**Background**

An operator flies drones for races, speed runs and chase filming, and maintains its own fleet. It needs a rocket-shaped first-person-view racing drone: a quadcopter that takes off nose up from a small launch stand. Its crews change batteries between runs and mend crash damage themselves, often at the edge of a field. They need 150 craft a year, each with its stand.

**Goals**

- Reach 300 km/h in level flight.
- Fly gently for half an hour on one charge, drawing 200 W in a hover.
- Weigh 825 g ready to fly, battery and stand included.
- Let the battery be changed by hand, without tools.
- Let the pilot's settings be changed over a USB-C cable without opening the craft. The plug's body measures 12.35 x 6.5 mm.
- Let any motor, propeller, board, camera or shell be replaced on its own, with hand tools and a soldering iron.

**Constraints**

- On its stand the craft is at most 450 mm tall. It measures at most 360 mm across opposite propeller tips, to fit the transport cases.
- The stand with its craft does not tip over on ground that slopes 10 degrees.
- It takes the 127 mm three-blade propellers with a 5 mm bore that the operator's suppliers carry. Their pitch is open.
- It runs on 22.2 V, to suit the chargers in use.
- Its boards fit the usual hole squares of 30.5 mm (M3) and 20 mm (M2).
- It works with the crews' analogue 5.8 GHz goggles and 2.4 GHz hand transmitters.
- It is used outdoors in dry weather, in full sun, at up to 40 °C.

## Design

## What 300 km/h and half an hour ask for

300 km/h is 83 m/s, where the air's dynamic pressure is about 4,250 Pa. Frontal area therefore rules the shape. Half an hour at 200 W takes 100 Wh, or 111 Wh with a tenth kept in reserve. Energy is heavy, so this target pulls against the 825 g.

The load cases are full thrust, the motors cut at full speed, and the craft set down on one foot of its stand. There its 8 N, 110 mm out from the stand's pin, gives 880 N mm / 6.28 mm³ = 140 MPa in the pin, more than in the leg. 7075-T6 yields at about 500 MPa, so a jolt of 3.5 times the weight is the limit.

## Where the rotors go

| Choice | Taken | Alternative, and why it loses |
|---|---|---|
| Propellers | Pushers under four swept fins | Tractors would blow their fast wash over the whole fin |
| Steering | Differences in motor speed | Control surfaces add servos, and the hover needs speed control anyway |
| Standing | A separate stand | Legs on the craft would have to reach 107 mm from the motor plane to the tail, and be carried at 300 km/h |
| Battery door | Hinged nose | A tail door meets the boards and frame; a screwed nose twists the camera lead |

The rotor axes lie 98 mm from the body's axis. Below 91.1 mm the blade tips would strike the tail (63.5 + 27.6). At 98 mm, neighbouring discs pass 11.6 mm apart.

## A pack that cannot do both jobs

Six 21700 lithium-ion cells weigh about 420 g and hold 108 Wh, which is nearly the half hour. Such cells give some 45 A, and the motors take 96 A at their rating. Speed wins, so I take lithium polymer. A 3 Ah pack of 440 g, rated 225 A, would make the craft 931 g, which is 106 g too much. I take a 2.2 Ah pack of 440 x 2.2 / 3 = 323 g, rated 225 x 2.2 / 3 = 165 A. It holds 48.8 Wh. A polymer pack for the half hour would weigh about 730 g.

The pack measures 43 x 34 x 99 mm, scaled from a 3 Ah one of 135 mm. It stands on a 36 mm printed foot, taped under it, so that the longer pack fits the bay too. It sets the barrel at 59 mm across with a 1.2 mm wall. It sits 1.3 mm off centre to make room for its plug. Its corners then reach 26.6 mm from the axis, inside a collar bore of 27 mm radius.

## Rotor torque

- **Hover:** 50 W a motor at an estimated 183 turns a second is at most 0.044 N m. The motor is rated at 0.12 N m.
- **Top speed:** 36,000 rpm on a 152 mm pitch is 91 m/s, or 83 m/s with 9% of slip. Four motors give 4 x 0.12 x 3,770 = 1,810 W. At 65% propeller efficiency that is 14 N of thrust. The frontal area is about 7,500 mm², so the drag coefficient must stay below 0.44.
- **Peak:** 0.2 N m at that speed is 754 W. At 60% efficiency a 127 mm disc makes about 18 N of it standing still. I size the structure for 20 N a motor.

Each motor is a bought 1,900 rpm/V outrunner on two 684 bearings. Thrust pushes the shaft's collar against the inner ring of the bearing nearer the propeller, so the end screw does not carry it. The peak of 40 A suits a 45 A bridge.

## Arm and fin share the bending

A printed fin alone is stiff along the thrust and weak sideways. At mid-span its two 1 mm skins are 56 mm deep, which gives nearly 60 N m² along the thrust. An aluminium arm 8.4 x 4 mm gives only 3.2 N m² that way, but 14 N m² sideways. I use both: a one-piece cross lies in the foot of the hollow fins, and two M2 screws an arm draw it against bosses.

The arm's weakest section is at its inner screw hole, 52 mm from the motor. With no help from the fin, 20 N gives 1,040 N mm / 16.9 mm³ = 62 MPa. Doubled by the hole's notch, that is still under the 159 MPa that 7075-T6 bears in fatigue, resonance apart.

Carbon plate has little more than half the density and would help the mass. Aluminium takes the tapped M2 holes for the video transmitter, and it dents or bends in a crash where carbon plate splits.

## Holding the pack, letting it go

At full thrust the pack presses on its floor with 80 N / 0.79 kg x 0.334 kg = 34 N. The crossed webs of its foot stand on a hard plate, with the screw heads sunk below its face. When the motors cut at full speed, 14 N of drag slows the craft at 18 m/s², and the pack pushes the nose with 6 N. Two padded shoulders take this, and the hinge and latch share it. The braked propellers' own drag is not in this sum and has yet to be added.

Eight ribs guide the pack with 0.25 mm of play a side, and a foam pad stops rattle. To change it, the crew pulls the latch pin, swings the nose 110 degrees, draws the plug 14 mm and lifts the pack out.

## Air, boards and leads

The speed controller and flight controller hang under the cross on rubber grommets. Six flush scoops feed air past them, and twenty tail slots of 20 mm² each let it out. The four sockets on the flight controller have 8, 5, 4 and 3 pins, so no lead fits another's socket.

- Three leads a motor run under each arm, inside a fairing.
- The pack's leads loop over at a 16 mm radius under the camera.
- The camera lead has spare length for the open nose.

## Pieces at 150 a year

Moulds for hollow fins and a ribbed bore make no sense at this number, so the shells are printed.

| Piece | Material | Process | What it asks of the shape |
|---|---|---|---|
| Body shell | ASA | Printed upright | Flat lower face; ribs start on 45 degree slopes |
| Tail shell, tail tip | ASA | Printed upside down | Flat joint faces; the supports under the tail's screw bar come out through its open end |
| Nose cone | ASA | Printed point up | Open end, through which supports come out |
| Stand hub | ASA | Printed | Flat underside, webs under the sockets |
| Battery floor, pack foot, camera cradle, capacitor bracket | ASA | Printed | A flat side to print on; the floor stands on its feet, with supports |
| Motor cross | 7075-T6 | Routed plate | Rounded inside corners |
| Stand legs, pin | 7075-T6 | Sawn; turned | Plain 4 mm rod |
| Latch pin | Phosphor bronze | Bent wire, ground waist | One bend radius |
| Battery pads | Foam | Die-cut | Plain disc |
| Flight controller | FR4 | Circuit board | Standard holes |

Motors, propellers, the other electronics, inserts and screws are bought.

## Building and mending

1. Screw the motors, transmitter, battery floor and boards to the cross, and solder everything in the open.
2. Lower the body over this frame and drive the eight arm screws.
3. Snap in the battery socket, plug in the signal leads and screw on the tail. Its tip is already held by two M2 screws, driven from inside the tail.
4. Fit the propellers, pack and nose, tap in the hinge pin and push in the latch pin.

A motor change takes off the propellers and the pack and undoes steps 3 and 2, because the motor screws lie under the body.

The hinge pin is pressed into the body over 9.5 mm of its length, and a 1.5 mm punch drives it out. Should warm ASA relax to a pressure of only 1 MPa, a friction of 0.2 still holds the 0.6 g pin with 12 N.

## Check against the brief

| Target | Verdict |
|---|---|
| 300 km/h | To be tested, as the voltage of the 2.2 Ah pack sags more than that of a 3 Ah one; it hangs on the drag coefficient |
| Half an hour at 200 W | Missed: 48.8 Wh x 0.9 / 200 W = 13 minutes, or 18 with a 3 Ah pack of 66.6 Wh. The 200 W is to be tested. Gentle flights need their own pack of the six lithium-ion cells (108 Wh / 200 W = 32 minutes to empty, or 29 with a tenth kept in reserve), held to 45 A, and a bay reshaped for it, which may add drag |
| 825 g | Not shown yet, as an estimate leaves only 6 g: 28 + 84 + 323 + 334 + 24 + 26 = 819 g (nose, rotors, airframe, battery with its foot and plug, leads, stand). With so little to spare it is to be weighed, and the cross made of carbon plate, with nuts for the transmitter's screws, if it is over. The pack is to be tested at the motors' peak of 4 x 40 = 160 A, as its rating is only 165 A. Missed with the lithium-ion cells: without the pack and its 5 g foot, 819 - 323 - 5 + 420 = 911 g, plus their links, leads and sleeve: will the buyer take that, and 29 minutes, or 25 if today's craft already draws 200 W, as the heavier one then draws (885 / 793)^1.5 = 1.18 times that? |
| 450 mm tall | Met: 407 mm |
| 360 mm over tips | Met: 323 mm |
| 10 degree slope | Met: about 13 degrees, with all mass taken at the pack's middle, 299 mm up, the feet's edge 77 mm out, and 1 degree taken off for the craft's lean on its pin |
| Battery by hand | No tools needed; the pull is to be tested, as only 4.5 mm of the pack stands above the body's lip |
| USB-C, closed | Met: window of 13.4 x 7.4 mm for a plug of 12.35 x 6.5 mm |
| Separate replacement | Met: glue would tie the nose to the body and the tail shell to its tip, so the hinge pin is pressed in and the tip is screwed on |
| Propellers, voltage, board holes, radios | Met: 127 mm with a 5 mm bore; 22.2 V; squares of 30.5 mm (M3) and 20 mm (M2); analogue 5.8 GHz video. Open: the buyer must name the hand transmitters' protocol, to match the 2.4 GHz receiver |
| Sun and 40 °C | ASA suits it; board cooling to be tested. The scoops' air passes below the pack, so its heat at 96 A from a 40 °C start is to be worked out, and the bay vented if the cells get too hot |
| 150 a year | No moulds needed; not shown until the printing hours are worked out and costed |

Weak spots that stay open, and that the buyer is still to be asked about:

- The arms' first natural frequencies are estimated at 226 and 322 Hz. Hover is at 183 turns a second, and a run to full speed passes through both. The arms' stress there must be worked out and measured, and the cross thickened if it is too high.
- At rated current the pack lasts 82 seconds (2.2 Ah / 96 A).
- There is no fuse, since a blown one drops the craft. Pulling the plug is the only isolation. A short after a crash can start a fire, so the crews' instructions have the craft disarmed from the hand transmitter, then the plug pulled before any other work, and a smoking craft left alone.
- Nothing cuts off a flat pack; the pilot is only warned. Drained too far, it can burn when charged, so the instructions have each pack unplugged after landing, and one drained too far scrapped.

The model that follows doesn't have the lithium-ion pack and its bay yet. How the six cells lie, what guides them and how much drag the bay adds have to be worked out. I hold back the release for these, the tests and sums still open above and the buyer's answers.

design.py (build123d, millimetres) builds the pieces and their assembly, and ends with product, the parts list, where each made piece names the folder of its shop programs. Its other words: bodies: what moves as one, the first standing still; joins: how the copies of a body hold; joints: a tree, each at 0 in the pose drawn; after: joints that move first; holds_by: the pair that keeps a setting, or hand, or load; stops: copies that meet at the end of a range; cables: drawn only; order: each copy with the way it comes from, and how far; show: about six seconds of the product at work; comes_out: pulls right out; yearly: how many are made in a year; spec: the ratings, loads, sizes and flows of such a product; drives: what moves each axis; balances: it walks, flies, swims or balances. Part 1 of 2:

FILE: design.py
"""Rocket-shaped 5 inch FPV racing drone, nose up on its launch stand."""
import functools
import math

from build123d import *


# Heights above the floor
TIP_Z, TIP_SEAM_Z, JOINT_Z, SEAM_Z, TOP_Z = 91, 116, 198, 342, 407

# Shell: outlines are (radius, height) from the piece's own seam, the tail tip's from its lower end
BARREL_R, WALL = 29.5, 1.2
BORE_R = BARREL_R - WALL
BARREL_H = SEAM_Z - JOINT_Z
NOSE_LINE = [(BARREL_R, 0), (27.6, 21), (23.4, 36), (17.4, 48), (8.4, 59.6), (1, TOP_Z - SEAM_Z)]
NOSE_ROOM = [(BORE_R, 0), (26.4, 20.8), (22.2, 35.6), (16.4, 47.3), (7.5, 58.7), (0.5, 63.6)]
TAIL_LINE = [(BARREL_R, 0), (27.6, -20.5), (23.5, -44), (19.2, -63.5), (13.2, TIP_SEAM_Z - JOINT_Z)]
TIP_LINE = [(3, 0), (9.4, 15), (TAIL_LINE[-1][0], TIP_SEAM_Z - TIP_Z)]
COLLAR_R, COLLAR_H, COLLAR_RUN, COLLAR_BORE_R = 30, 11, 5, 27
SEAM_BREAK = 0.3
LIP_R, LIP_H, LIP_LEAD, LIP_GAP = 28.05, 2, 0.2, 15
SLIT_ANGLES, SLIT_W, SLIT_H, SLIT_DEEP = (-35, 35, -87, 87, -109, 109), 0.5, 9, 0.6
SPIGOT_R, SPIGOT_WALL, SPIGOT_H, SPIGOT_PLAY, TIP_SCREW_R = 11, 1.2, 3, 0.15, 6
VENTS, VENT_W, VENT_TOP, VENT_BOTTOM = 20, 1.8, -55.5, -67
USB_WINDOW, USB_WINDOW_R = (13.4, 7.4), 3  # passes a USB-C plug's body of 12.35 x 6.5

# Fins, fairings and pods
ARM_ANGLES, MOTOR_R = (45, 135, 225, 315), 98
FIN_T, FIN_TIP_T, FIN_WALL, FIN_ROOT, FIN_SWEEP, FIN_EDGE, FIN_FILLET, FIN_START = 12, 10, 1, 98.8, 51, 1, 3, 22
FIN_WEB_T, FIN_BOSS, BRIDGE_STEP = 1, (7.6, 6.5), 0.35  # webs that tie a fin's two skins, and the length and height of the bosses under them
# Strake rows, where a fin's edge runs out up the barrel, are (height, rise, half width)
STRAKE_ROWS = [(92, 4, 4.4), (99, 1.9, 3.6), (106, 0.9, 2.8), (114, 0.35, 2), (123, -0.1, 1.4)]
# Fairing rows are (radius, depth), to clear a bent blade tip
FAIRING_ROWS = [(FIN_START, 31), (32, 17.2), (42, 12.4), (52, 11.2), (62, 11), (72, 11), (84, 11)]
FAIRING_EDGE, MOUTH_TOP_R, MOUTH_TIP_R = 0.45, 69, 82
POD_LINE = [(12.1, 0), (11.7, 9), (8.5, 18.5), (5.1, 23.2), (0.4, 28)]
POD_ROOM = [(11.15, 0), (11.15, 6.2), (9.7, 13), (7.5, 18), (4.2, 22.5), (0, 26.5)]

# Scoops: (angle from the side's middle, top, lip, slant of the lip)
SCOOPS = [(0, 19, 9, 0), (18, 17.5, 7.3, 1.3), (-18, 17.5, 7.3, -1.3)]
SCOOP_SIDE, SCOOP_NECK, SCOOP_W, SCOOP_RAMP, SCOOP_CORNER = 90, 3.6, 7, 18, 1.2

# Antenna tubes
TUBE_D, TUBE_BORE, TUBE_LEAN, TUBE_L, TUBE_WEB, TUBE_END, TUBE_FILLET = 6, 3.6, 30, 24, 4, (37.2, 109), 1.5
ANTENNA_D, ANTENNA_L = 3.3, 14

# Nose hinge, latch and camera: heights from the seam
HINGE_X, HINGE_Z, HINGE_D, HINGE_PIN_L, NOSE_OPENS = -26.5, -8, 2, 24, 110
TONGUE_W, KNUCKLE_R, SIDE_PLAY, PIVOT_PLAY = 10, 2.8, 0.25, 0.3
LATCH_X, LATCH_Z, LATCH_PULL, LUG_R, LUG_T, LUG_CHEEK = 32.3, -3.5, 90, 2.7, 4, 3.2
LUG_HALF = LUG_T / 2 + SIDE_PLAY + LUG_CHEEK
GRIP_RING, GLAND_D, GLAND_W, GLAND_THROAT = (1, 1), 3.3, 1.2, 2.6  # the latch pin's O-ring, and its gland in the middle of the far lug
GLAND_Y = LUG_HALF - LUG_CHEEK / 2
DOUBLER_X, DOUBLER_W, DOUBLER_H = 24.6, 11, 12  # behind the nose's lug and tongue
WIRE_D, RING_R, NECK_R, NECK_ANGLE, RING_ANGLE, LATCH_TIP, LATCH_NECK = 1.5, 3, 3, 45, 270, 11, -5.7
# The pin's waist, in which the O-ring sits, is (radius, y)
DETENT_LINE = [(WIRE_D / 2, GLAND_Y - 0.6), (0.58, GLAND_Y - 0.4), (0.58, GLAND_Y + 0.4), (WIRE_D / 2, GLAND_Y + 0.6)]
CAMERA_X, CAMERA_Z, CAMERA_TILT, WINDOW, WINDOW_DROP = -2, 44.3, 45, (20.5, 18.5), 1.2
CAMERA_W, CAMERA_T, LENS_D, LENS_REACH = 19, 8, 15, 16  # 19 mm micro camera
CRADLE_Z, CRADLE_T, CRADLE_W, CRADLE_SCREW_Y, CHEEK_T, CHEEK_GAP = 32, 2, 16, 17.5, 1.6, 0.05  # the loop of the pack's leads passes under it

# Tail screws, M2 in heat-set brass inserts
TAIL_SCREW_R, GROOVE_W, FLANGE_T, BOSS_D, INSERT_D, INSERT_L = 26.5, 4.4, 2, 6, 3, 4
LEDGE_R, LEAD_NOTCH = 26, (6.6, 7)
M2_CLEAR, M3_CLEAR = 2.2, 3.2

# Motor cross
CROSS_T, CROSS_HUB_W, ARM_INSET, CROSS_TAPER, CROSS_PAD_D, CROSS_EYE_D, CROSS_PLAY = 4, 13, 1.3, (26, 31), 21.5, 7, 0.25
CROSS_ROOT_FILLET, CROSS_FILLET, CROSS_PAD_T, CROSS_SPOT_D = 5, 1.6, 3, 22
ARM_SCREWS_AT, ARM_SCREW_HOLE = (46, 78), 2.6  # two M2 screws draw each arm against its fin
TAPE_AT, TAPE_W, TAPE_WRAP, LEAD_D = 62, 6, 0.15, 1.6  # tape that holds the motor leads to an arm
STACK_PITCH, VIDEO_PITCH, MOTOR_PCD = 30.5, 20, 16  # the standard FPV board and motor patterns

# Motor, a bought 2207.5 outrunner: heights from its mounting face towards the propeller
BASE_D, BASE_T, SCALLOP_R, SCALLOP_AT = 21, 3.2, 6, 12.7
STATOR_SEAT_D, STATOR_TUBE_D, STATOR_TUBE_H, BASE_BORE = 12.4, 10.96, 12.7, 7.8
BEARING_BORE, BEARING_D, BEARING_W, BEARING_Z = 4, 9, 4, (0.5, 8.5)  # 684ZZ
BEARING_SEAT_D = BEARING_D + 0.02  # play for retaining compound
STATOR_D, STATOR_BORE, STATOR_H, STATOR_Z, TEETH, TOOTH_W, YOKE_R, SHOE_R = 22, 11, 7.5, 5.6, 12, 1.8, 6.8, 10.3
COIL_Z = (3.5, 14.3)
MAGNETS, MAGNET_T, MAGNET_ARC, AIR_GAP, MAGNET_TOOTH = 14, 1.48, 22, 0.2, (0.9, 0.7, 1.5)
BELL_D, RING_BORE, RING_Z, RING_EDGE = 27, 25.4, (5.5, 14.2), 0.2
BELL_HUB_D, BELL_HUB_Z, BELL_RECESS_D, BELL_RECESS_Z, BELL_SPIGOT_D = 7.6, STATOR_Z + STATOR_H, 23.4, 14.8, 25.36
BELL_RIM_Z, BELL_TOP_Z, BELL_TOP_D, PROP_SEAT_Z, PROP_SEAT_D = 15.3, 16.4, 22, 17, 12
SPOKES, SPOKE_W, SPOKE_SPAN, SPOKE_FILLET = 6, 2.4, (6.9, 11.3), 1.6
JOURNAL_D, SHAFT_PRESS_D, END_TAP_DEEP, END_DRILL_DEEP = 3.99, 5.02, 4.6, 6.2  # the journal slides through the bearings
SHAFT_START, SHAFT_COLLAR_D, SHAFT_FLANGE_D = BEARING_Z[0], 5.5, 7.2
PROP_BORE, PROP_THREAD_START, SHAFT_END, THREAD_LEAD = 5, 21, 31, 0.5
EDGE = 0.3

# Propellers, three blades of 5 x 6: blade rows are (radius, chord, thickness, drop below the seat, sweep)
# At 36,000 rpm they drive the craft at 300 km/h, with 9% of slip
PROP_D, PROP_PITCH, PROP_HUB_D, PROP_HUB_H, STEEPEST = 127, 152, 13, 7, 38
PROP_NUT_H, PROP_NUT_HEX_H, PROP_NUT_FLANGE = 5.5, 4, (10.5, 0.8)
BLADE_ROWS = [(4.6, 5.4, 1.6, 2.4, 0), (12, 8.2, 1.5, 3, 0.3), (22, 10.4, 1.3, 3.3, 0.8), (33, 12, 1.1, 3.1, 1), (45, 11, 0.9, 3, 0.6),
              (55, 8, 0.7, 3.1, -0.2), (61, 4.8, 0.55, 3.3, -0.9), (PROP_D / 2 - 0.1, 1.8, 0.4, 3.4, -1.3)]
PROP_ANGLES, PROP_HANDS = (-12, -7, -21, -11), (-1, 1, -1, 1)  # 1 turns anticlockwise, seen from the nose

# Boards
BOARD_T, FC_W, ESC_W, ESC_CORNER_R, GROMMET_HOLE = 1.6, 38, 42, 25.6, 4
GROMMET_D, GROMMET_END, NUT_H = 6.5, 3.6, 2.4  # the ends hold the flight controller's parts clear of the speed controller and the bracket
GROMMET_L = 2 * GROMMET_END + BOARD_T
GROMMET_TOPS = (JOINT_Z - NUT_H, JOINT_Z - NUT_H - GROMMET_L)
ESC_Z, FC_Z = (top - GROMMET_END for top in GROMMET_TOPS)  # their upper faces
STACK_END_Z = GROMMET_TOPS[1] - GROMMET_L
PHASE_PAD_X, PHASE_PAD_YS, POWER_PAD_Y, PAD_H = 19.5, (11, 6.6, 2.2), 19, 0.6
SOCKET_L, SOCKET_H, PLUG_IN, PLUG_OUT, PLUG_H = 4.25, 2.95, 3, 1.2, 1.9  # JST SH, 1 mm pitch
SOCKET_MOUTH, SOCKET_OFFSET, PLUG_GRIP = 17.5, 5.5, 0.04
STACK_PINS, VIDEO_PINS, RECEIVER_PINS, CAMERA_PINS = 8, 5, 4, 3  # each lead has its own pin count, so that none mates with another's socket
USB_AT, USB_H = (15.5, -5.2), 3.3  # USB-C socket on the flight controller, in its own coordinates
VIDEO_W, VIDEO_T, VIDEO_SPACER_H, VIDEO_UFL = 26, 1, 2, (-11, 3)
VIDEO_Z = JOINT_Z + CROSS_T + VIDEO_SPACER_H
RECEIVER, TAPE_T, RECEIVER_X, RECEIVER_Z = (11, 18, 1), 0.5, 27.3, 226
CAPACITOR_D, CAPACITOR_L, CAPACITOR_END_Y, BRACKET_T, BRACKET_W = 10, 25, 16, 1, 6.6
BRACKET_RELIEF = (11, 0.5)  # under the flight controller's harness socket
CAPACITOR_DROP = CAPACITOR_D / 2 + 1.6 + BRACKET_RELIEF[1]

# Battery bay
FLOOR_W, FLOOR_T, FLOOR_SPACER_H, FLOOR_FOOT, FLOOR_EYE_D, FLOOR_COUNTERBORE = 40, 4.5, 4, (9.5, 3), 14, (6.4, 6)
FLOOR_RECESS = (19, 1.5)  # room for a driver round each counterbore
FLOOR_Z = JOINT_Z + CROSS_T + FLOOR_SPACER_H + FLOOR_FOOT[1]
PACK_W, PACK_T, PACK_H, PACK_CORNER, PACK_EDGE = 43, 34, 135, 4, 2  # a 6S 2200 mAh pack, over its sleeve and with its foot; a 3000 mAh one fits without
FOOT_H, FOOT_WALL = 36, 1.2
PACK_Y, PACK_Z, PACK_PLAY, BATTERY_PULL = -1.3, FLOOR_Z + FLOOR_T, 0.25, 140
POWER_D, PACK_LEADS = 5, {1: -4, -1: -9.6}  # 10 AWG; where plus and minus leave the pack, clear of the swing of the nose's shoulder
LEAD_LOOP_R, LEAD_LOOP_Z = 16, SEAM_Z + CRADLE_Z - 3  # their loop fills the room under the camera cradle: 60 of lead, with slack to draw the plug
PAD_D, PAD_T, PAD_SQUEEZE = 10, 4, 1.2
GRIP_Y, GRIP_Z = PACK_Y - PACK_T / 2 - PAD_T + PAD_SQUEEZE, 325  # seat of the side pad, which keeps the pack from rattling between its ribs
SHOULDERS, SHOULDER_H = [(16.5, -13), (-16.5, 10.5)], 14  # in the nose, over two corners of the pack
SHOULDER_Z = PACK_Z + PACK_H + PAD_T - PAD_SQUEEZE - SEAM_Z
EC5, EC5_PINS, EC5_PIN_D, EC5_L, EC5_GRIP, EC5_IN, EC5_SHROUD = (20.4, 10), 10.4, 5, 24, 15, 12, 1  # EC5 plug pair
BULLET_L, BULLET_WALL, BULLET_SLIT = EC5_L - 2, 0.6, (0.5, 8)  # the socket's contacts: a cross slit (width, depth) leaves four springy leaves
EC5_Y, EC5_Z, EC5_WAIST, PLUG_PULL = 21.1, 313, (5.5, 3, 1.4), 14  # the socket's waist is (height, length, depth)
HOLDER_PLAY, HOLDER_H, BARB, BARB_R, BARB_Y, BARB_Z = 0.25, 9, 0.3, 0.7, 18.8, (12.5, 18.5)
RIB_T, RIB_Z, RIB_DEEP, RIB_RAMP = 1.2, 36, 12, (3.5, 7)
# Guide ribs stand in pairs: (side, distance from the pack's middle, pitch); the pair on +Y holds the socket
RIBS = [(0, PACK_W / 2, 16), (90, PACK_T / 2, EC5[0] + 2 * HOLDER_PLAY + RIB_T), (180, PACK_W / 2, 16), (270, PACK_T / 2, 28)]
BALANCE, BALANCE_AT = (7.5, 19.9, 4.1), (13, 5)  # JST XH, seven ways

# Stand
ROD_D, LEG_L, LEG_SEAT, LEG_ANGLE, ROD_PLAY = 4, 125, 9, 55, 0.2
APEX_Z = (LEG_SEAT + LEG_L) * math.cos(math.radians(LEG_ANGLE)) + ROD_D / 2 * math.sin(math.radians(LEG_ANGLE))
HUB_Z, HUB_TOP_Z, HUB_TUBE_D, HUB_SOCKET_L, HUB_WEB_T, HUB_WEB_R = 53, 78, 6.8, 39.5, 2.4, 29.5
PIN_L, PIN_IN, PIN_PLAY, PIN_NOSE_R, DRAIN_D = 50, 18, 0.3, 0.5, 1.6

UP = (Align.CENTER, Align.CENTER, Align.MIN)
DOWN = (Align.CENTER, Align.CENTER, Align.MAX)


# Sketches and bodies that the pieces share

def section(*points, plane=Plane.XZ):
    """A closed outline of straight lines."""
    with BuildSketch(plane) as sketch:
        with BuildLine():
            Polyline(*points, close=True)
        make_face()
    return sketch.sketch


def curved_section(curve, *rest, tangents=None):
    """A closed outline in the XZ plane: a spline, then straight lines back to its start."""
    with BuildSketch(Plane.XZ) as sketch:
        with BuildLine():
            Spline(*curve, tangents=tangents)
            Polyline(curve[-1], *rest, curve[0])
        make_face()
    return sketch.sketch


def fin_thickness(radius):
    return FIN_T + (FIN_TIP_T - FIN_T) * (radius - BARREL_R) / (MOTOR_R - BARREL_R)


def arm_width(radius):
    """An arm of the cross fills its fin, for stiffness."""
    return fin_thickness(radius) - 2 * ARM_INSET


def blade_section(radius, wall, chord, edge, taper):
    """A fin's section at that radius, inside a wall: flat at the shell joint, running out to a round edge. A negative chord hangs down."""
    way, thickness = math.copysign(1, chord), fin_thickness(radius) - 2 * wall
    with BuildSketch(Plane.YZ.offset(radius)) as sketch:
        with BuildLine():
            flanks = [Spline((side * thickness / 2, 0), (side * edge, chord - way * edge), tangents=((0, way), (-side * taper, chord))) for side in (1, -1)]
            TangentArc(flanks[0] @ 1, flanks[1] @ 1, tangent=flanks[0] % 1)
            Line(flanks[0] @ 0, flanks[1] @ 0)
        make_face()
    return sketch.sketch


def fin_body(wall=0.0):
    """One swept fin along +X; with a wall, the room inside it."""
    with BuildPart() as fin:
        rows = [(radius, FIN_ROOT - (radius - BARREL_R) * math.tan(math.radians(FIN_SWEEP)) - short * wall) for radius, short in ((FIN_START, 6), (MOTOR_R, 2))]
        loft([blade_section(radius, wall, chord, 0.25 if wall else FIN_EDGE, 9 if wall else 11) for radius, chord in rows], ruled=True)
    return fin.part


def strake_body():
    """The ridge in which a fin along +X runs out; its hollow flanks end just under the barrel's skin."""
    with BuildPart() as strake:
        for height, rise, half in STRAKE_ROWS:
            foot_x, crest_x = math.sqrt(BARREL_R ** 2 - half ** 2) - 0.2, BARREL_R + rise
            with BuildSketch(Plane.XY.offset(height)):
                with BuildLine():
                    ridge = Spline((foot_x, -half), ((crest_x + foot_x) / 2, -0.4 * half), (crest_x, 0), ((crest_x + foot_x) / 2, 0.4 * half), (foot_x, half))
                    Polyline(ridge @ 1, (BORE_R, half), (BORE_R, -half), ridge @ 0)
                make_face()
        loft()
    return strake.part


def fairing_body(wall=0.0):
    """One trailing fairing along +X; with a wall, the room for the motor leads."""
    with BuildPart() as fairing:
        loft([blade_section(radius - wall / 2, wall, 2 * wall - depth, 0.25 if wall else FAIRING_EDGE, 7 if wall else 9) for radius, depth in FAIRING_ROWS])
    return fairing.part


def pod_body(room=False):
    with BuildPart() as pod:
        revolve(section((0, 0), *POD_ROOM) if room else curved_section(POD_LINE, (0, POD_LINE[-1][1]), (0, 0), tangents=((0, 1), (-1, 0.9))), Axis.Z)
    return pod.part


def scoop_way(top, lip, slant):
    """The air way of one flush scoop facing +X, down to its lip."""
    slope, half = math.tan(math.radians(SCOOP_RAMP)), SCOOP_W / 2
    flank = [(SCOOP_NECK / 2, top), (half - 0.5, top - 4.5), (half, top - 7.5)]
    with BuildPart() as way:
        with BuildSketch(Plane.YZ.offset(BARREL_R - 3)) as mouth:
            add(section(*flank, (half, lip - slant), (-half, lip + slant), *[(-y, z) for y, z in flank[::-1]], plane=Plane.XY))
            fillet(mouth.vertices().sort_by(Axis.Y)[:2], SCOOP_CORNER)
        extrude(amount=6, both=True)
        extrude(section((BARREL_R + 1, top + 1 / slope), (BARREL_R - top * slope, 0), (BARREL_R + 1, 0)), SCOOP_W, both=True, mode=Mode.INTERSECT)
    return way.part


def scoop_backing(top, lip):
    """The floor and cheeks of that scoop inside the barrel."""
    floor_x, root_x = BARREL_R - (top - lip) * math.tan(math.radians(SCOOP_RAMP)) - WALL, BORE_R + 0.5
    with BuildPart() as backing:
        extrude(section((root_x, top), (BORE_R - 0.2, top), (floor_x, lip), (floor_x, lip - 1), (root_x, lip - 1 - root_x + floor_x)), SCOOP_W / 2 + WALL, both=True)
        add(scoop_way(top, 0, 0), mode=Mode.SUBTRACT)
        with Locations((BARREL_R, 0, lip)):
            Box(BARREL_R, SCOOP_W, lip, align=DOWN, mode=Mode.SUBTRACT)
    return backing.part


def blind_bore(d, depth):
    """A hole along +Z with a lead-in at z = 0."""
    with BuildPart() as bore:
        revolve(section((0, 0), (d / 2 + EDGE, 0), (d / 2, EDGE), (d / 2, depth), (0, depth)), Axis.Z)
    return bore.part


def bridged_bore(span):
    """An insert's hole in a boss that bridges a fin: it starts as a slot, then a square, so that each layer is a straight bridge."""
    with BuildPart() as bore:
        Box(INSERT_D, span, BRIDGE_STEP, align=UP)
        Box(INSERT_D, INSERT_D, 2 * BRIDGE_STEP, align=UP)
        Cylinder(INSERT_D / 2, INSERT_L + 1.5, align=UP)
    return bore.part


def tube_place(side):
    """The mouth of an antenna tube, with Z running up the tube."""
    return Rot(0, 0, side) * Pos(TUBE_END[0], 0, TUBE_END[1]) * Rot(0, -TUBE_LEAN, 0)


def lug_outline(root_x, top, bottom):
    """A latch lug, from the seam: a triangle with a round tip about the latch pin."""
    with BuildSketch(Plane.XZ) as sketch:
        with BuildLine():
            Line((root_x, top), (root_x, bottom))
            CenterArc((LATCH_X, LATCH_Z), LUG_R, -90, 180)
        make_hull()
    return sketch.sketch


def guide_rib(reach):
    """A rib on +X for a face of the pack at that reach, with a ramp that leads in from the bay's mouth."""
    face_x, mouth_z = reach + PACK_PLAY, BARREL_H + LIP_H
    with BuildPart() as rib:
        extrude(section((face_x + RIB_DEEP, RIB_Z - RIB_DEEP), (face_x, RIB_Z), (face_x, mouth_z - RIB_RAMP[1]), (face_x + RIB_RAMP[0], mouth_z), (face_x + RIB_DEEP, mouth_z)), RIB_T / 2, both=True)
    return rib.part


def ec5_outline(grow=0.0):
    with BuildSketch() as sketch:
        SlotOverall(EC5[0] + 2 * grow, EC5[1] + 2 * grow)
    return sketch.sketch


def ec5_waist():
    """The finger grip on the +X side of the socket; the same shape, standing on a rib, is the key that lies in it."""
    (z, length, deep), x = EC5_WAIST, EC5[0] / 2
    flank = [(x - deep, length / 2), (x + 0.5, length / 2 + deep + 0.5)]
    with BuildPart() as waist:
        extrude(section(*[(u, z + v) for u, v in flank], *[(u, z - v) for u, v in flank[::-1]]), EC5[1] / 2 - 0.5, both=True)
    return waist.part


def cross_outline(play=0.0):
    """The motor cross; with play, its seat in the body."""
    hub = CROSS_HUB_W / 2 + play
    half = [(0, hub), (CROSS_TAPER[0], hub), *((radius, arm_width(radius) / 2 + play) for radius in (CROSS_TAPER[1], MOTOR_R))]
    with BuildSketch() as sketch:
        with PolarLocations(0, 4, ARM_ANGLES[0]):
            Polygon(*[(x, -y) for x, y in half], *half[::-1], align=None)
        with PolarLocations(MOTOR_R, 4, ARM_ANGLES[0]):
            Circle(CROSS_PAD_D / 2 + play)
        roots, *others = sketch.vertices().group_by(lambda corner: round(Vector(corner).length, 1))
        fillet(roots, CROSS_ROOT_FILLET)
        fillet([corner for group in others[:3] for corner in group], CROSS_FILLET)
    return sketch.sketch


# Shells: printed in ASA, which bears the sun and a warm pack

def make_body():
    with BuildPart() as body:
        Cylinder(BARREL_R, BARREL_H - COLLAR_H, align=UP, rotation=(0, 0, SCOOP_SIDE))
        with PolarLocations(0, 4, ARM_ANGLES[0]):
            add(fin_body())
        fillet([edge for edge in body.edges(Select.NEW) if (edge @ 0.5).Z > 1], FIN_FILLET)
        with PolarLocations(0, 4, ARM_ANGLES[0]):
            add(strake_body())

        # Antenna tubes on their webs, blended into the barrel
        with BuildPart(mode=Mode.PRIVATE) as tube:
            Cylinder(TUBE_D / 2, TUBE_L, align=UP)
            Box(2 * TUBE_D, TUBE_WEB, TUBE_L - TUBE_D, align=(Align.MAX, Align.CENTER, Align.MIN))
            fillet(tube.edges(Select.NEW).filter_by(Axis.Z), TUBE_D / 2)
        with Locations(tube_place(0), tube_place(180)):
            add(tube.part)
        fillet(body.edges(Select.NEW), TUBE_FILLET)

        # Hollow fins; the barrel's wall runs on through them
        with BuildPart(mode=Mode.PRIVATE) as fin_room:
            add(fin_body(FIN_WALL))
            with Locations(*[(radius, 0, CROSS_T) for radius in ARM_SCREWS_AT]):  # bosses for the arm screws, each under a web
                Box(FIN_BOSS[0], FIN_T, FIN_BOSS[1], align=UP, mode=Mode.SUBTRACT)
                Box(FIN_WEB_T, FIN_T, FIN_ROOT, align=UP, mode=Mode.SUBTRACT)
        with PolarLocations(0, 4, ARM_ANGLES[0]):
            add(fin_room.part, mode=Mode.SUBTRACT)
        Cylinder(BARREL_R - 0.1, FIN_ROOT, align=UP)
        with PolarLocations(MOTOR_R, 4, ARM_ANGLES[0]):
            add(pod_body())
            add(pod_body(room=True), mode=Mode.SUBTRACT)

        # Collar, with the lip that centres the nose
        collar_z = BARREL_H - COLLAR_H
        revolve(section((0, collar_z - COLLAR_RUN), (BARREL_R, collar_z - COLLAR_RUN), (COLLAR_R, collar_z), (COLLAR_R, BARREL_H - SEAM_BREAK),
                        (COLLAR_R - SEAM_BREAK, BARREL_H), (LIP_R, BARREL_H), (LIP_R - LIP_LEAD, BARREL_H + LIP_H), (0, BARREL_H + LIP_H)), Axis.Z)

        # Battery bay
        revolve(section((0, 0), (BORE_R, 0), (BORE_R, collar_z - 3.5), (COLLAR_BORE_R, collar_z - 1.5), (COLLAR_BORE_R, BARREL_H + LIP_H), (0, BARREL_H + LIP_H)), Axis.Z, mode=Mode.SUBTRACT)
        with Locations(tube_place(0), tube_place(180)):
            Cylinder(TUBE_BORE / 2, TUBE_L, align=UP, mode=Mode.SUBTRACT)
            with Locations((0, 0, ANTENNA_L - 1)):  # opening into the bay
                Box(TUBE_BORE, TUBE_BORE, TUBE_L - ANTENNA_L + 1, align=(Align.MAX, Align.CENTER, Align.MIN), mode=Mode.SUBTRACT)

        # What stands on the bay's wall
        with BuildPart():
            for side, reach, pitch in RIBS:
                with Locations(*[Pos(0, PACK_Y) * Rot(0, 0, side) * Pos(0, end * pitch / 2) for end in (1, -1)]):
                    add(guide_rib(reach))

            # Holder of the battery socket: a round back, a key in each side of its waist, and two barbs in front
            holder_z, barb_x = EC5_Z - JOINT_Z, EC5[0] / 2 - BARB + BARB_R
            with BuildPart():
                extrude(section((EC5_Y, holder_z + HOLDER_H), (EC5_Y, holder_z), (BARREL_R, holder_z - BARREL_R + EC5_Y), (BARREL_R, holder_z + HOLDER_H), plane=Plane.YZ), EC5[0] / 2 + RIB_T, both=True)
                extrude(ec5_outline(HOLDER_PLAY).translate((0, EC5_Y)), BARREL_H, mode=Mode.SUBTRACT)
            with Locations((0, EC5_Y, holder_z)):
                with PolarLocations(HOLDER_PLAY, 2):
                    add(ec5_waist())
            with BuildPart(mode=Mode.PRIVATE) as barb:
                revolve(section((0, BARB_Z[0]), (BARB_R, BARB_Z[0] + BARB_R), (BARB_R, BARB_Z[1] - BARB_R), (0, BARB_Z[1])), Axis.Z)
            with Locations(*[(side * barb_x, BARB_Y, holder_z) for side in (1, -1)]):
                add(barb.part)

            # Seats of the receiver and the side pad, and bosses round the hinge pin
            for side, face, z, width, height in ((0, RECEIVER_X, RECEIVER_Z, RECEIVER[0] - 2, RECEIVER[1]), (270, -GRIP_Y, GRIP_Z, PAD_D, PAD_D)):
                low, high = (z - JOINT_Z + end * height / 2 for end in (-1, 1))
                extrude(section((face, high), (face, low), (BARREL_R, low - BARREL_R + face), (BARREL_R, high)).rotate(Axis.Z, side), width / 2, both=True)
            with Locations((HINGE_X, 0, BARREL_H + HINGE_Z)):
                Cylinder(KNUCKLE_R - 0.2, BARREL_R, rotation=(90, 0, 0))
            revolve(section((0, 0), (BORE_R + 0.5, 0), (BORE_R + 0.5, BARREL_H - 1), (COLLAR_BORE_R + 0.5, BARREL_H - 1), (COLLAR_BORE_R + 0.5, BARREL_H + LIP_H), (0, BARREL_H + LIP_H)), Axis.Z, mode=Mode.INTERSECT)

        # Scoops
        for angle, top, lip, slant in SCOOPS:
            with PolarLocations(0, 2, SCOOP_SIDE + angle):
                add(scoop_backing(top, lip))
                add(scoop_way(top, lip, slant), mode=Mode.SUBTRACT)

        # Room for the cross, which bears on the fins' bosses only; holes for the inserts of the arm screws and tail screws
        with BuildPart(mode=Mode.SUBTRACT):
            extrude(cross_outline(CROSS_PLAY), CROSS_T + 2 * CROSS_PLAY)
            half, eaves_z = arm_width(BARREL_R) / 2, CROSS_T + 2 * CROSS_PLAY
            gable = section((-half, 0), (half, 0), (half, eaves_z), (0, eaves_z + half), (-half, eaves_z), plane=Plane.YZ.offset(BORE_R))  # over an arm, where it passes the barrel
            for angle in ARM_ANGLES:
                extrude(gable.rotate(Axis.Z, angle), 2, both=True)
            for radius in ARM_SCREWS_AT:
                with Locations((0, 0, CROSS_T)):
                    with PolarLocations(radius, 4, ARM_ANGLES[0]):
                        Box(FIN_BOSS[0], FIN_T, FIN_BOSS[1], align=UP, mode=Mode.SUBTRACT)
                        add(bridged_bore(arm_width(radius)))
        with PolarLocations(TAIL_SCREW_R, 4):
            with Locations((-0.3, 0, 0)):
                Cylinder(BOSS_D / 2, INSERT_L + 1.5, align=UP)
            add(blind_bore(INSERT_D, INSERT_L + 1.5), mode=Mode.SUBTRACT)

        # Hinge: the notch's floor is the stop of the open nose
        with Locations((HINGE_X, 0, BARREL_H + HINGE_Z)):
            with Locations(Rot(0, 90 - NOSE_OPENS, 0) * Pos(0, 0, -(BARREL_R + HINGE_X))):
                Box(18, TONGUE_W + 2 * SIDE_PLAY, 18, align=UP, mode=Mode.SUBTRACT)
            Cylinder(HINGE_D / 2, 2 * BARREL_R, rotation=(90, 0, 0), mode=Mode.SUBTRACT)  # the body grips the pin
            with GridLocations(1, HINGE_PIN_L + 4, 1, 2):  # the feather edges of the pin's hole are cut back
                Box(4, 8, HINGE_D + 0.2, align=(Align.MAX, Align.CENTER, Align.CENTER), mode=Mode.SUBTRACT)
        with BuildSketch(Plane.XZ):  # room for the nose's rim to swing
            with Locations((HINGE_X - 0.4, BARREL_H + LIP_H)):
                Rectangle(5, 4 + LIP_H, align=(Align.MAX, Align.MAX))
            with Locations((HINGE_X, BARREL_H + HINGE_Z)):
                Circle(-HINGE_Z - 0.1, mode=Mode.SUBTRACT)
        extrude(amount=BARREL_R, both=True, mode=Mode.SUBTRACT)

        # Latch lugs
        with BuildPart():
            extrude(lug_outline(BARREL_R - 0.5, 3, -COLLAR_H + 1).translate((0, 0, BARREL_H)), LUG_HALF, both=True)
            split(bisect_by=Plane.XY.offset(BARREL_H - SEAM_BREAK), keep=Keep.BOTTOM)
        with Locations((DOUBLER_X, 0, BARREL_H - COLLAR_H + 2.5)):  # slot for the nose's lug
            Box(12, LUG_T + 2 * SIDE_PLAY, COLLAR_H, align=(Align.MIN, Align.CENTER, Align.MIN), mode=Mode.SUBTRACT)
        with Locations((0, 0, BARREL_H)):  # gaps in the lip for the nose's doublers
            Box(2 * COLLAR_R, LIP_GAP, LIP_H, align=UP, mode=Mode.SUBTRACT)
        with Locations((LATCH_X, 0, BARREL_H + LATCH_Z)):
            Cylinder((WIRE_D + PIVOT_PLAY) / 2, 2 * LUG_HALF, rotation=(90, 0, 0), mode=Mode.SUBTRACT)
            with Locations((0, GLAND_Y)):  # gland with a wall on each side; the O-ring is squeezed in from the bay
                Cylinder(GLAND_D / 2, GLAND_W, rotation=(90, 0, 0), mode=Mode.SUBTRACT)
                Box(LATCH_X - DOUBLER_X, GLAND_W, GLAND_THROAT, align=(Align.MAX, Align.CENTER, Align.CENTER), mode=Mode.SUBTRACT)

        # Slits round the collar
        with Locations(*[Rot(0, 0, angle) * Pos(COLLAR_R, 0, BARREL_H) for angle in SLIT_ANGLES]):
            Box(2 * SLIT_DEEP, SLIT_W, SLIT_H, align=DOWN, mode=Mode.SUBTRACT)
    return body.part


def make_nose():
    with BuildPart() as skin:
        revolve(curved_section(NOSE_LINE, (0, NOSE_LINE[-1][1]), (0, 0), tangents=((0, 1), (-1, 0.6))), Axis.Z)
        chamfer(skin.edges().filter_by(GeomType.CIRCLE).sort_by(Axis.Z)[0], SEAM_BREAK)
    with BuildPart() as nose:
        add(skin.part)
        revolve(curved_section(NOSE_ROOM, (0, NOSE_ROOM[-1][1]), (0, 0), tangents=((0, 1), (-1, 0.6))), Axis.Z, mode=Mode.SUBTRACT)

        # Camera window, oval so that the camera can be tilted
        with BuildSketch(Plane(Pos(CAMERA_X, 0, CAMERA_Z) * Rot(0, CAMERA_TILT, 0))):
            with Locations((WINDOW_DROP, 0)):
                Ellipse(WINDOW[0] / 2, WINDOW[1] / 2)
        extrude(amount=2 * LENS_REACH, mode=Mode.SUBTRACT)

        # Hinge tongue, with a doubler inside the wall that steps over the body's lip
        with BuildPart():
            step_x, step_z = HINGE_X - 0.7, LIP_H + SEAM_BREAK
            extrude(section((-BARREL_R, 0), (step_x, 0), (step_x, step_z), (HINGE_X + 1.1, step_z), (HINGE_X + 1.1, DOUBLER_H), (-BARREL_R, DOUBLER_H)), TONGUE_W + 2, both=True)
            Cylinder(BORE_R + 0.3, DOUBLER_H, align=UP, mode=Mode.INTERSECT)
        with BuildPart():
            with BuildSketch(Plane.XZ):
                Polygon((-BARREL_R - 1, HINGE_Z), (HINGE_X + KNUCKLE_R, HINGE_Z), (HINGE_X + KNUCKLE_R, 0), (-BORE_R + 1, 6), (-BARREL_R + 0.8, 6), (-BARREL_R + 0.8, 0), (-BARREL_R - 1, 0), align=None)
                with Locations((HINGE_X, HINGE_Z)):
                    Circle(KNUCKLE_R)
                    Circle((HINGE_D + PIVOT_PLAY) / 2, mode=Mode.SUBTRACT)
            extrude(amount=TONGUE_W / 2, both=True)
            with BuildPart(mode=Mode.INTERSECT):
                Cylinder(BARREL_R, 2 * COLLAR_H, align=DOWN)
                Cylinder(BARREL_R - 0.5, COLLAR_H, align=UP)

        # Latch lug: it runs in through the collar's slot, and up into a doubler inside the wall
        with BuildPart():
            extrude(section((DOUBLER_X, 0), (DOUBLER_X, DOUBLER_H), (BARREL_R, DOUBLER_H), (BARREL_R, 0)), DOUBLER_W / 2, both=True)
            Cylinder(BORE_R + 0.3, DOUBLER_H, align=UP, mode=Mode.INTERSECT)
        with BuildPart():
            extrude(lug_outline(BARREL_R - 0.5, 3, -COLLAR_H + 3), LUG_T / 2, both=True)
            extrude(section((DOUBLER_X, 3), (DOUBLER_X, -COLLAR_H + 3), (BARREL_R - 0.5, -COLLAR_H + 3), (BARREL_R - 0.5, 3)), LUG_T / 2, both=True)
            with Locations((LATCH_X, 0, LATCH_Z)):
                Cylinder((WIRE_D + PIVOT_PLAY) / 2, 2 * LUG_T, rotation=(90, 0, 0), mode=Mode.SUBTRACT)

        # Shoulders that hold the pack down on its floor
        with BuildPart():
            with BuildSketch(Plane.XY.offset(SHOULDER_Z)):
                for x, y in SHOULDERS:
                    with Locations(Pos(x, y) * Rot(0, 0, math.degrees(math.atan2(y, x))) * Pos(PAD_D / 2, 0)):
                        SlotCenterToCenter(PAD_D, PAD_D)
            extrude(amount=SHOULDER_H)
            revolve(section((12, SHOULDER_Z), (28.5, SHOULDER_Z), (26.7, SHOULDER_Z + SHOULDER_H), (12, SHOULDER_Z + 1)), Axis.Z, mode=Mode.INTERSECT)

        # Bosses for the camera cradle
        seat_z = CRADLE_Z + CRADLE_T
        with BuildPart():
            with BuildSketch(Plane.XY.offset(seat_z)):
                with Locations(*[(0, side * (CRADLE_SCREW_Y + BOSS_D / 2)) for side in (1, -1)]):
                    SlotCenterToCenter(BOSS_D, BOSS_D, rotation=90)
            extrude(amount=INSERT_L + 2)
            revolve(section((0, seat_z), (23.4, seat_z), (21, seat_z + INSERT_L + 2), (0, seat_z + INSERT_L + 2)), Axis.Z, mode=Mode.INTERSECT)
            with Locations(*[(0, side * CRADLE_SCREW_Y, seat_z) for side in (1, -1)]):
                add(blind_bore(INSERT_D, INSERT_L + 2), mode=Mode.SUBTRACT)
    return nose.part


def make_tail():
    end_r, end_z = TAIL_LINE[-1]
    room = [(r - WALL, z) for r, z in TAIL_LINE]
    with BuildPart() as tail:
        revolve(curved_section(TAIL_LINE, (0, end_z), (0, 0)), Axis.Z)
        with PolarLocations(0, 4, ARM_ANGLES[0]):
            add(fairing_body())
        fillet([edge for edge in tail.edges(Select.NEW) if (edge @ 0.5).Z < -1], FIN_FILLET)

        # Hollow fairings, cut off on the slant beside the motors
        depth = FAIRING_ROWS[-1][1]
        run = (MOUTH_TIP_R - MOUTH_TOP_R) / depth
        mouth = section((MOUTH_TOP_R - run, 1), (MOUTH_TIP_R + run, -depth - 1), (MOTOR_R, -depth - 1), (MOTOR_R, 1))
        for angle in ARM_ANGLES:
            extrude(mouth.rotate(Axis.Z, angle), FIN_T, both=True, mode=Mode.SUBTRACT)
            chamfer([edge for edge in tail.edges(Select.NEW) if (edge @ 0.5).Z < -1], EDGE)
        with BuildPart(mode=Mode.PRIVATE) as lead_way:
            add(fairing_body(FIN_WALL))
            Cylinder(BARREL_R + 0.2, BARREL_H, mode=Mode.SUBTRACT)
        with PolarLocations(0, 4, ARM_ANGLES[0]):
            add(lead_way.part, mode=Mode.SUBTRACT)

        # The room inside, less the ledge under the cross, the backs of the screw grooves and the foot of the spigot
        with BuildPart(mode=Mode.SUBTRACT):
            revolve(curved_section(room, (0, end_z), (0, 0)), Axis.Z)
            revolve(section((LEDGE_R, 0), (LEDGE_R, -FLANGE_T), (BARREL_R, -FLANGE_T - 3), (BARREL_R, 0)), Axis.Z, mode=Mode.SUBTRACT)
            revolve(section((SPIGOT_R - SPIGOT_WALL, end_z), (SPIGOT_R - SPIGOT_WALL, end_z + 1), (end_r + 3, end_z + 9), (end_r + 3, end_z)), Axis.Z, mode=Mode.SUBTRACT)
            with Locations((0, 0, end_z)):  # a bar stays across the end, for the tip's screws
                Box(4 * SPIGOT_R, BOSS_D, FLANGE_T, align=UP, mode=Mode.SUBTRACT)
            with BuildSketch():
                with PolarLocations(TAIL_SCREW_R + GROOVE_W / 2, 4):
                    SlotCenterToCenter(GROOVE_W, GROOVE_W + 2)
            extrude(amount=VENT_TOP, mode=Mode.SUBTRACT)
        with Locations((0, 0, end_z)):
            Cylinder(SPIGOT_R, SPIGOT_H, align=DOWN)
            Cylinder(SPIGOT_R - SPIGOT_WALL, SPIGOT_H, align=DOWN, mode=Mode.SUBTRACT)
        chamfer(tail.faces().sort_by(Axis.Z)[0].outer_wire().edges(), EDGE)
        with Locations((0, 0, end_z)):  # screw holes in the bar, and a groove under it to the tip's drain
            with GridLocations(2 * TIP_SCREW_R, 1, 2, 1):
                Cylinder(M2_CLEAR / 2 + 0.1, FLANGE_T, align=UP, mode=Mode.SUBTRACT)
            Box(DRAIN_D, SPIGOT_R, 0.8, align=UP, mode=Mode.SUBTRACT)

        # Screw grooves and holes
        with BuildSketch(Plane.XY.offset(-FLANGE_T)):
            with PolarLocations(TAIL_SCREW_R + GROOVE_W / 2, 4):
                SlotCenterToCenter(GROOVE_W, GROOVE_W)
        extrude(amount=VENT_TOP, mode=Mode.SUBTRACT)
        with PolarLocations(TAIL_SCREW_R, 4):
            Cylinder(M2_CLEAR / 2 + 0.1, FLANGE_T, align=DOWN, mode=Mode.SUBTRACT)

        # Notches for the motor leads
        with PolarLocations(BORE_R, 4, ARM_ANGLES[0]):
            Box(7, *LEAD_NOTCH, align=DOWN, mode=Mode.SUBTRACT)

        # Window for the flight controller's USB-C socket, on the hinge side
        with BuildSketch(Plane.YZ.offset(-FC_W / 2)):
            with Locations((USB_AT[1], FC_Z - BOARD_T - USB_H / 2 - JOINT_Z)):
                RectangleRounded(*USB_WINDOW, USB_WINDOW_R)
        extrude(amount=FC_W / 2 - BARREL_R, mode=Mode.SUBTRACT)

        # Vent slots
        with BuildSketch(*[Plane.YZ.rotated((0, 0, (k + 0.5) * 360 / VENTS)).offset(end_r + 2) for k in range(VENTS)]):
            with Locations((0, (VENT_TOP + VENT_BOTTOM) / 2)):
                SlotOverall(VENT_TOP - VENT_BOTTOM, VENT_W, rotation=90)
        extrude(amount=8, mode=Mode.SUBTRACT)
    return tail.part


def make_tail_tip():
    height = TIP_LINE[-1][1]
    with BuildPart() as tip:
        revolve(curved_section(TIP_LINE, (0, height), (0, 0)), Axis.Z)
        chamfer(tip.edges().filter_by(GeomType.CIRCLE).sort_by(Axis.Z)[-1], SEAM_BREAK)
        with BuildSketch(Plane.XY.offset(height)):  # groove for the tail's spigot
            Circle(SPIGOT_R + SPIGOT_PLAY)
            Circle(SPIGOT_R - SPIGOT_WALL - SPIGOT_PLAY, mode=Mode.SUBTRACT)
        extrude(amount=-SPIGOT_H - 0.2, mode=Mode.SUBTRACT)
        with Locations(*[Pos(side * TIP_SCREW_R, 0, height) * Rot(180, 0, 0) for side in (1, -1)]):
            add(blind_bore(INSERT_D, INSERT_L + 1.5), mode=Mode.SUBTRACT)
        socket_r = (ROD_D + PIN_PLAY) / 2  # socket for the stand's pin, with a drain
        revolve(section((0, 0), (socket_r + EDGE, 0), (socket_r, EDGE), (socket_r, PIN_IN), (DRAIN_D / 2, PIN_IN), (DRAIN_D / 2, height), (0, height)), Axis.Z, mode=Mode.SUBTRACT)
    return tip.part


def make_latch_pin():
    """Wire along Y with a pull ring, and a waist that clicks into the O-ring."""
    with BuildPart() as pin:
        with BuildLine(Plane.YZ) as path:
            shank = Line((LATCH_TIP, 0), (LATCH_NECK, 0))
            neck = JernArc(shank @ 1, shank % 1, NECK_R, NECK_ANGLE)
            JernArc(neck @ 1, neck % 1, RING_R, -RING_ANGLE)
        with BuildSketch(Plane.XZ.offset(-LATCH_TIP)):
            Circle(WIRE_D / 2)
        sweep(path=path.wire())
        chamfer(pin.faces().sort_by(Axis.Y)[-1].edges(), EDGE)
        revolve(section(*DETENT_LINE, (WIRE_D, DETENT_LINE[-1][1]), (WIRE_D, DETENT_LINE[0][1]), plane=Plane.XY), Axis.Y, mode=Mode.SUBTRACT)
    return pin.part

# Frame and holders

def make_cross():
    with BuildPart() as cross:
        extrude(cross_outline(), CROSS_T)
        Hole(CROSS_EYE_D / 2)
        with GridLocations(STACK_PITCH, STACK_PITCH, 2, 2):
            Hole(M3_CLEAR / 2)
        with GridLocations(VIDEO_PITCH, VIDEO_PITCH, 2, 2):
            Hole(2 / 2)  # M2
        with Locations(*ARM_SCREWS):
            Hole(ARM_SCREW_HOLE / 2)
        with PolarLocations(MOTOR_R, 4, ARM_ANGLES[0]):
            Hole(CROSS_EYE_D / 2)
            with PolarLocations(MOTOR_PCD / 2, 4, 45):
                Hole(M3_CLEAR / 2)
            with Locations((0, 0, CROSS_PAD_T)):  # spot face for the motor screws
                Cylinder(CROSS_SPOT_D / 2, CROSS_T, align=UP, mode=Mode.SUBTRACT)
    return cross.part


def make_battery_floor():
    """The pack's hard stop; the stack screws' heads lie well below its face, in its four feet."""
    with BuildPart() as floor:
        with BuildSketch():
            RectangleRounded(FLOOR_W, FLOOR_W, (FLOOR_W - STACK_PITCH) / 2)
            with Locations((0, FLOOR_W / 2)):
                SlotCenterToCenter(EC5_PINS, POWER_D + 3, mode=Mode.SUBTRACT)  # way for the battery leads
            Circle(FLOOR_EYE_D / 2, mode=Mode.SUBTRACT)
        extrude(amount=FLOOR_T)
        with GridLocations(STACK_PITCH, STACK_PITCH, 2, 2):
            Cylinder(FLOOR_FOOT[0] / 2, FLOOR_FOOT[1], align=DOWN)
        with Locations((0, 0, FLOOR_T)):
            with GridLocations(STACK_PITCH, STACK_PITCH, 2, 2):
                CounterBoreHole(M3_CLEAR / 2 + 0.1, FLOOR_COUNTERBORE[0] / 2, FLOOR_COUNTERBORE[1])
                Cylinder(FLOOR_RECESS[0] / 2, FLOOR_RECESS[1], align=DOWN, mode=Mode.SUBTRACT)
    return floor.part


def make_pack_foot():
    """A plate under the pack, on crossed webs that stand between the floor's recesses."""
    width, depth = PACK_W - 2 * PACK_EDGE, PACK_T - 2 * PACK_EDGE
    with BuildPart() as foot:
        Box(width, FOOT_WALL, FOOT_H, align=UP)
        Box(FOOT_WALL, depth, FOOT_H, align=UP)
        with Locations((0, 0, FOOT_H)):
            Box(width, depth, FOOT_WALL, align=DOWN)
    return foot.part


def make_battery_pad():
    with BuildPart() as pad:
        Cylinder(PAD_D / 2, PAD_T, align=UP)
    return pad.part


def make_camera_cradle():
    pivot, inside = (CAMERA_X, CAMERA_Z - CRADLE_Z), CAMERA_W / 2 + CHEEK_GAP
    with BuildPart() as cradle:
        with BuildSketch():
            RectangleRounded(CRADLE_W, 2 * CRADLE_SCREW_Y + BOSS_D, 3)
            with GridLocations(1, 2 * CRADLE_SCREW_Y, 1, 2):
                Circle(M2_CLEAR / 2 + 0.1, mode=Mode.SUBTRACT)
        extrude(amount=CRADLE_T)
        with BuildSketch(Plane.XZ.offset(inside)) as cheek:
            with BuildLine():
                Line((-CRADLE_W / 2, CRADLE_T), (CRADLE_W / 2, CRADLE_T))
                CenterArc(pivot, 3.5, 0, 180)
            make_hull()
            with Locations(pivot):
                Circle(M2_CLEAR / 2, mode=Mode.SUBTRACT)
        mirror(extrude(amount=CHEEK_T), Plane.XZ)
    return cradle.part


def make_capacitor_bracket():
    """Hangs on two stack screws; its upper face is z = 0."""
    with BuildPart() as bracket:
        with BuildSketch():
            SlotCenterToCenter(STACK_PITCH, BRACKET_W)
            with GridLocations(STACK_PITCH, 1, 2, 1):
                Circle(M3_CLEAR / 2 + 0.1, mode=Mode.SUBTRACT)
        extrude(amount=-BRACKET_T)
        with BuildSketch(Plane.XZ):
            with Locations((0, -CAPACITOR_DROP / 2)):
                Rectangle(CAPACITOR_D + 2.6, CAPACITOR_DROP)
            with Locations((0, -CAPACITOR_DROP)):
                Circle(CAPACITOR_D / 2 + 1.3)
                Circle(CAPACITOR_D / 2 + 0.1, mode=Mode.SUBTRACT)
        extrude(amount=BRACKET_W / 2, both=True)
        Box(BRACKET_RELIEF[0], BRACKET_W, BRACKET_RELIEF[1], align=DOWN, mode=Mode.SUBTRACT)
    return bracket.part


# Motor: bought whole and balanced

def make_motor_base():
    seat_r, bore_r, tube_r = BEARING_SEAT_D / 2, BASE_BORE / 2, STATOR_TUBE_D / 2
    shoulders = (BEARING_Z[0] + BEARING_W, BEARING_Z[1])
    with BuildPart() as base:
        revolve(section((seat_r + EDGE, 0), (BASE_D / 2 - EDGE, 0), (BASE_D / 2, EDGE), (BASE_D / 2, BASE_T), (STATOR_SEAT_D / 2, BASE_T), (STATOR_SEAT_D / 2, STATOR_Z),
                        (tube_r, STATOR_Z), (tube_r, STATOR_TUBE_H - EDGE), (tube_r - EDGE, STATOR_TUBE_H), (seat_r + EDGE, STATOR_TUBE_H), (seat_r, STATOR_TUBE_H - EDGE),
                        (seat_r, shoulders[1]), (bore_r, shoulders[1]), (bore_r, shoulders[0]), (seat_r, shoulders[0]), (seat_r, EDGE)), Axis.Z)
        with PolarLocations(SCALLOP_AT, 4):
            Cylinder(SCALLOP_R, BASE_T, align=UP, mode=Mode.SUBTRACT)
        with PolarLocations(MOTOR_PCD / 2, 4, 45):
            Cylinder(3 / 2, BASE_T, align=UP, mode=Mode.SUBTRACT)  # M3
    return base.part


def bell_window():
    """One window between two spokes, about +X."""
    with BuildSketch() as window:
        Circle(SPOKE_SPAN[1])
        Circle(SPOKE_SPAN[0], mode=Mode.SUBTRACT)
        with PolarLocations(BELL_D / 4, SPOKES, 180 / SPOKES):
            Rectangle(BELL_D / 2, SPOKE_W, mode=Mode.SUBTRACT)
        fillet(window.vertices(), SPOKE_FILLET)
    return window.faces().sort_by(Axis.X)[-1]


def make_bell():
    bore_r, spigot_r = PROP_BORE / 2, BELL_SPIGOT_D / 2
    with BuildPart() as bell:
        revolve(section((bore_r + EDGE, BELL_HUB_Z), (BELL_HUB_D / 2, BELL_HUB_Z), (BELL_HUB_D / 2, BELL_RECESS_Z), (BELL_RECESS_D / 2, BELL_RECESS_Z), (BELL_RECESS_D / 2, BELL_HUB_Z),
                        (spigot_r, BELL_HUB_Z), (spigot_r, RING_Z[1]), (BELL_D / 2, RING_Z[1]), (BELL_D / 2, BELL_RIM_Z), (BELL_TOP_D / 2, BELL_TOP_Z),
                        (PROP_SEAT_D / 2 + PROP_SEAT_Z - BELL_TOP_Z, BELL_TOP_Z), (PROP_SEAT_D / 2, PROP_SEAT_Z), (bore_r, PROP_SEAT_Z), (bore_r, BELL_HUB_Z + EDGE)), Axis.Z)
        with BuildSketch(Plane.XY.offset(BELL_RECESS_Z)):
            with PolarLocations(0, SPOKES):
                add(bell_window())
        extrude(amount=PROP_SEAT_Z - BELL_RECESS_Z, mode=Mode.SUBTRACT)
        with Locations((0, 0, BELL_HUB_Z)):  # teeth that space the magnets
            with PolarLocations(spigot_r - 0.5, MAGNETS, MAGNET_ARC / 2 + 180 / MAGNETS):
                Box(*MAGNET_TOOTH, align=DOWN)
    return bell.part


def make_rotor_ring():
    inner, outer, lead = RING_BORE / 2, BELL_D / 2, RING_EDGE
    with BuildPart() as ring:
        revolve(section((inner, RING_Z[0]), (outer, RING_Z[0]), (outer, RING_Z[1] - lead), (outer - lead, RING_Z[1]), (inner + EDGE, RING_Z[1]), (inner, RING_Z[1] - EDGE)), Axis.Z)
    return ring.part


def make_motor_shaft():
    journal, press, seat, collar_z = JOURNAL_D / 2, SHAFT_PRESS_D / 2, PROP_BORE / 2, BEARING_Z[1] + BEARING_W
    with BuildPart() as shaft:
        revolve(section((0, SHAFT_START), (journal - EDGE, SHAFT_START), (journal, SHAFT_START + EDGE), (journal, collar_z), (SHAFT_COLLAR_D / 2, collar_z),
                        (SHAFT_COLLAR_D / 2, STATOR_TUBE_H), (SHAFT_FLANGE_D / 2, STATOR_TUBE_H), (SHAFT_FLANGE_D / 2, BELL_HUB_Z),
                        (press, BELL_HUB_Z), (press, PROP_SEAT_Z - EDGE), (seat, PROP_SEAT_Z), (seat, SHAFT_END - THREAD_LEAD), (seat - THREAD_LEAD, SHAFT_END), (0, SHAFT_END)), Axis.Z)
        with Locations(Plane.XY.offset(SHAFT_START)):  # M2 for the end screw
            Cylinder(2 / 2, END_TAP_DEEP, align=UP, mode=Mode.SUBTRACT)
            Cylinder(1.6 / 2, END_DRILL_DEEP, align=UP, mode=Mode.SUBTRACT)
    return shaft.part


def make_stator_core():
    with BuildPart() as core:
        with BuildSketch(Plane.XY.offset(STATOR_Z)):
            Circle(STATOR_D / 2)
            Circle(SHOE_R, mode=Mode.SUBTRACT)
            with PolarLocations(SHOE_R, TEETH, 180 / TEETH):
                Rectangle(2, 1.2, mode=Mode.SUBTRACT)
            with PolarLocations((YOKE_R + SHOE_R) / 2, TEETH):
                Rectangle(SHOE_R - YOKE_R + 0.6, TOOTH_W)
            Circle(YOKE_R)
            Circle(STATOR_BORE / 2, mode=Mode.SUBTRACT)
        extrude(amount=STATOR_H)
    return core.part


def make_stator_winding():
    with BuildPart() as coil:
        for start, end, width in ((YOKE_R + 0.1, 8.6, 3.5), (8.6, SHOE_R - 0.35, 4.4)):
            with BuildSketch(Plane.YZ.offset(start)):
                with Locations((0, sum(COIL_Z) / 2)):
                    RectangleRounded(width, COIL_Z[1] - COIL_Z[0], 1.6)
                with Locations((0, STATOR_Z + STATOR_H / 2)):
                    Rectangle(TOOTH_W, STATOR_H, mode=Mode.SUBTRACT)
            extrude(amount=end - start)
    with BuildPart() as winding:
        with PolarLocations(0, TEETH):
            add(coil.part)
        with BuildSketch(Plane.XY.offset(COIL_Z[0] + 0.5)):  # the crossings from coil to coil
            Circle(YOKE_R + 0.8)
            Circle(YOKE_R - 0.3, mode=Mode.SUBTRACT)
        extrude(amount=1)
    return winding.part


def make_magnet():
    inner = STATOR_D / 2 + AIR_GAP
    with BuildPart() as magnet:
        revolve(section((inner, STATOR_Z), (inner + MAGNET_T, STATOR_Z), (inner + MAGNET_T, STATOR_Z + STATOR_H), (inner, STATOR_Z + STATOR_H)), Axis.Z, MAGNET_ARC)
    return magnet.part


def make_propeller(hand):
    """Seat at z = 0, thrust along +Z; hand 1 turns anticlockwise."""
    with BuildPart() as blade:
        for radius, chord, thickness, drop, sweep_by in BLADE_ROWS:
            angle = min(STEEPEST, math.degrees(math.atan(PROP_PITCH / (2 * math.pi * radius))))
            with BuildSketch(Plane.YZ.offset(radius)):
                with BuildLine(Pos(sweep_by, -drop) * Rot(0, 0, angle)):  # a cambered aerofoil
                    lead, trail = (chord / 2, 0), (-chord / 2, 0)
                    Spline(lead, (chord / 6, 0.7 * thickness), trail, tangents=((-0.5, 1), (-1, -0.25)))
                    Spline(lead, (chord / 6, -0.3 * thickness), trail, tangents=((-1, -0.6), (-1, 0.2)))
                make_face()
        loft()
    with BuildPart() as propeller:
        Cylinder(PROP_HUB_D / 2, PROP_HUB_H, align=DOWN)
        with PolarLocations(0, 3):
            add(blade.part)
        Cylinder(PROP_BORE / 2 + 0.02, PROP_HUB_H, align=DOWN, mode=Mode.SUBTRACT)
        if hand < 0:
            mirror(about=Plane.XZ, mode=Mode.REPLACE)
    return propeller.part


# Electrics

def make_flight_controller():
    with BuildPart() as board:
        with BuildSketch():
            RectangleRounded(FC_W, FC_W, (FC_W - STACK_PITCH) / 2)
            with GridLocations(STACK_PITCH, STACK_PITCH, 2, 2):
                Circle(GROMMET_HOLE / 2, mode=Mode.SUBTRACT)
        extrude(amount=BOARD_T)
    return board.part


def make_socket(pins):
    """JST SH side-entry socket on z = 0, its mouth at x = 0 facing +X."""
    with BuildPart() as socket:
        Box(SOCKET_L, pins + 2, SOCKET_H, align=(Align.MAX, Align.CENTER, Align.MIN))
        with Locations((0, 0, SOCKET_H / 2)):
            Box(2 * PLUG_IN, pins + 0.8, PLUG_H, mode=Mode.SUBTRACT)
            with Locations((0, 0, PLUG_H / 2)):
                Box(2 * PLUG_IN, 1, 0.5, mode=Mode.SUBTRACT)  # keyway
    return socket.part


def make_plug(pins):
    """JST SH plug, in its socket's coordinates."""
    with BuildPart() as plug:
        with Locations((0, 0, SOCKET_H / 2)):
            Box(PLUG_IN, pins + 0.8 + PLUG_GRIP, PLUG_H, align=(Align.MAX, Align.CENTER, Align.CENTER))
            Box(PLUG_OUT, pins + 2, SOCKET_H - 0.3, align=(Align.MIN, Align.CENTER, Align.CENTER))
            with Locations((0, 0, PLUG_H / 2)):
                Box(PLUG_IN, 1, 0.5, align=(Align.MAX, Align.CENTER, Align.CENTER))  # key
    return plug.part


ESC_SOCKET = Pos(0, SOCKET_MOUTH, -BOARD_T) * Rot(180, 0, 0) * Rot(0, 0, -90)
VIDEO_SOCKET = Pos(VIDEO_W / 2, -3.5, VIDEO_T)
CAMERA_SOCKET = Pos(-SOCKET_H / 2, 3, -CAMERA_T / 2 - SOCKET_L) * Rot(0, 90, 0)
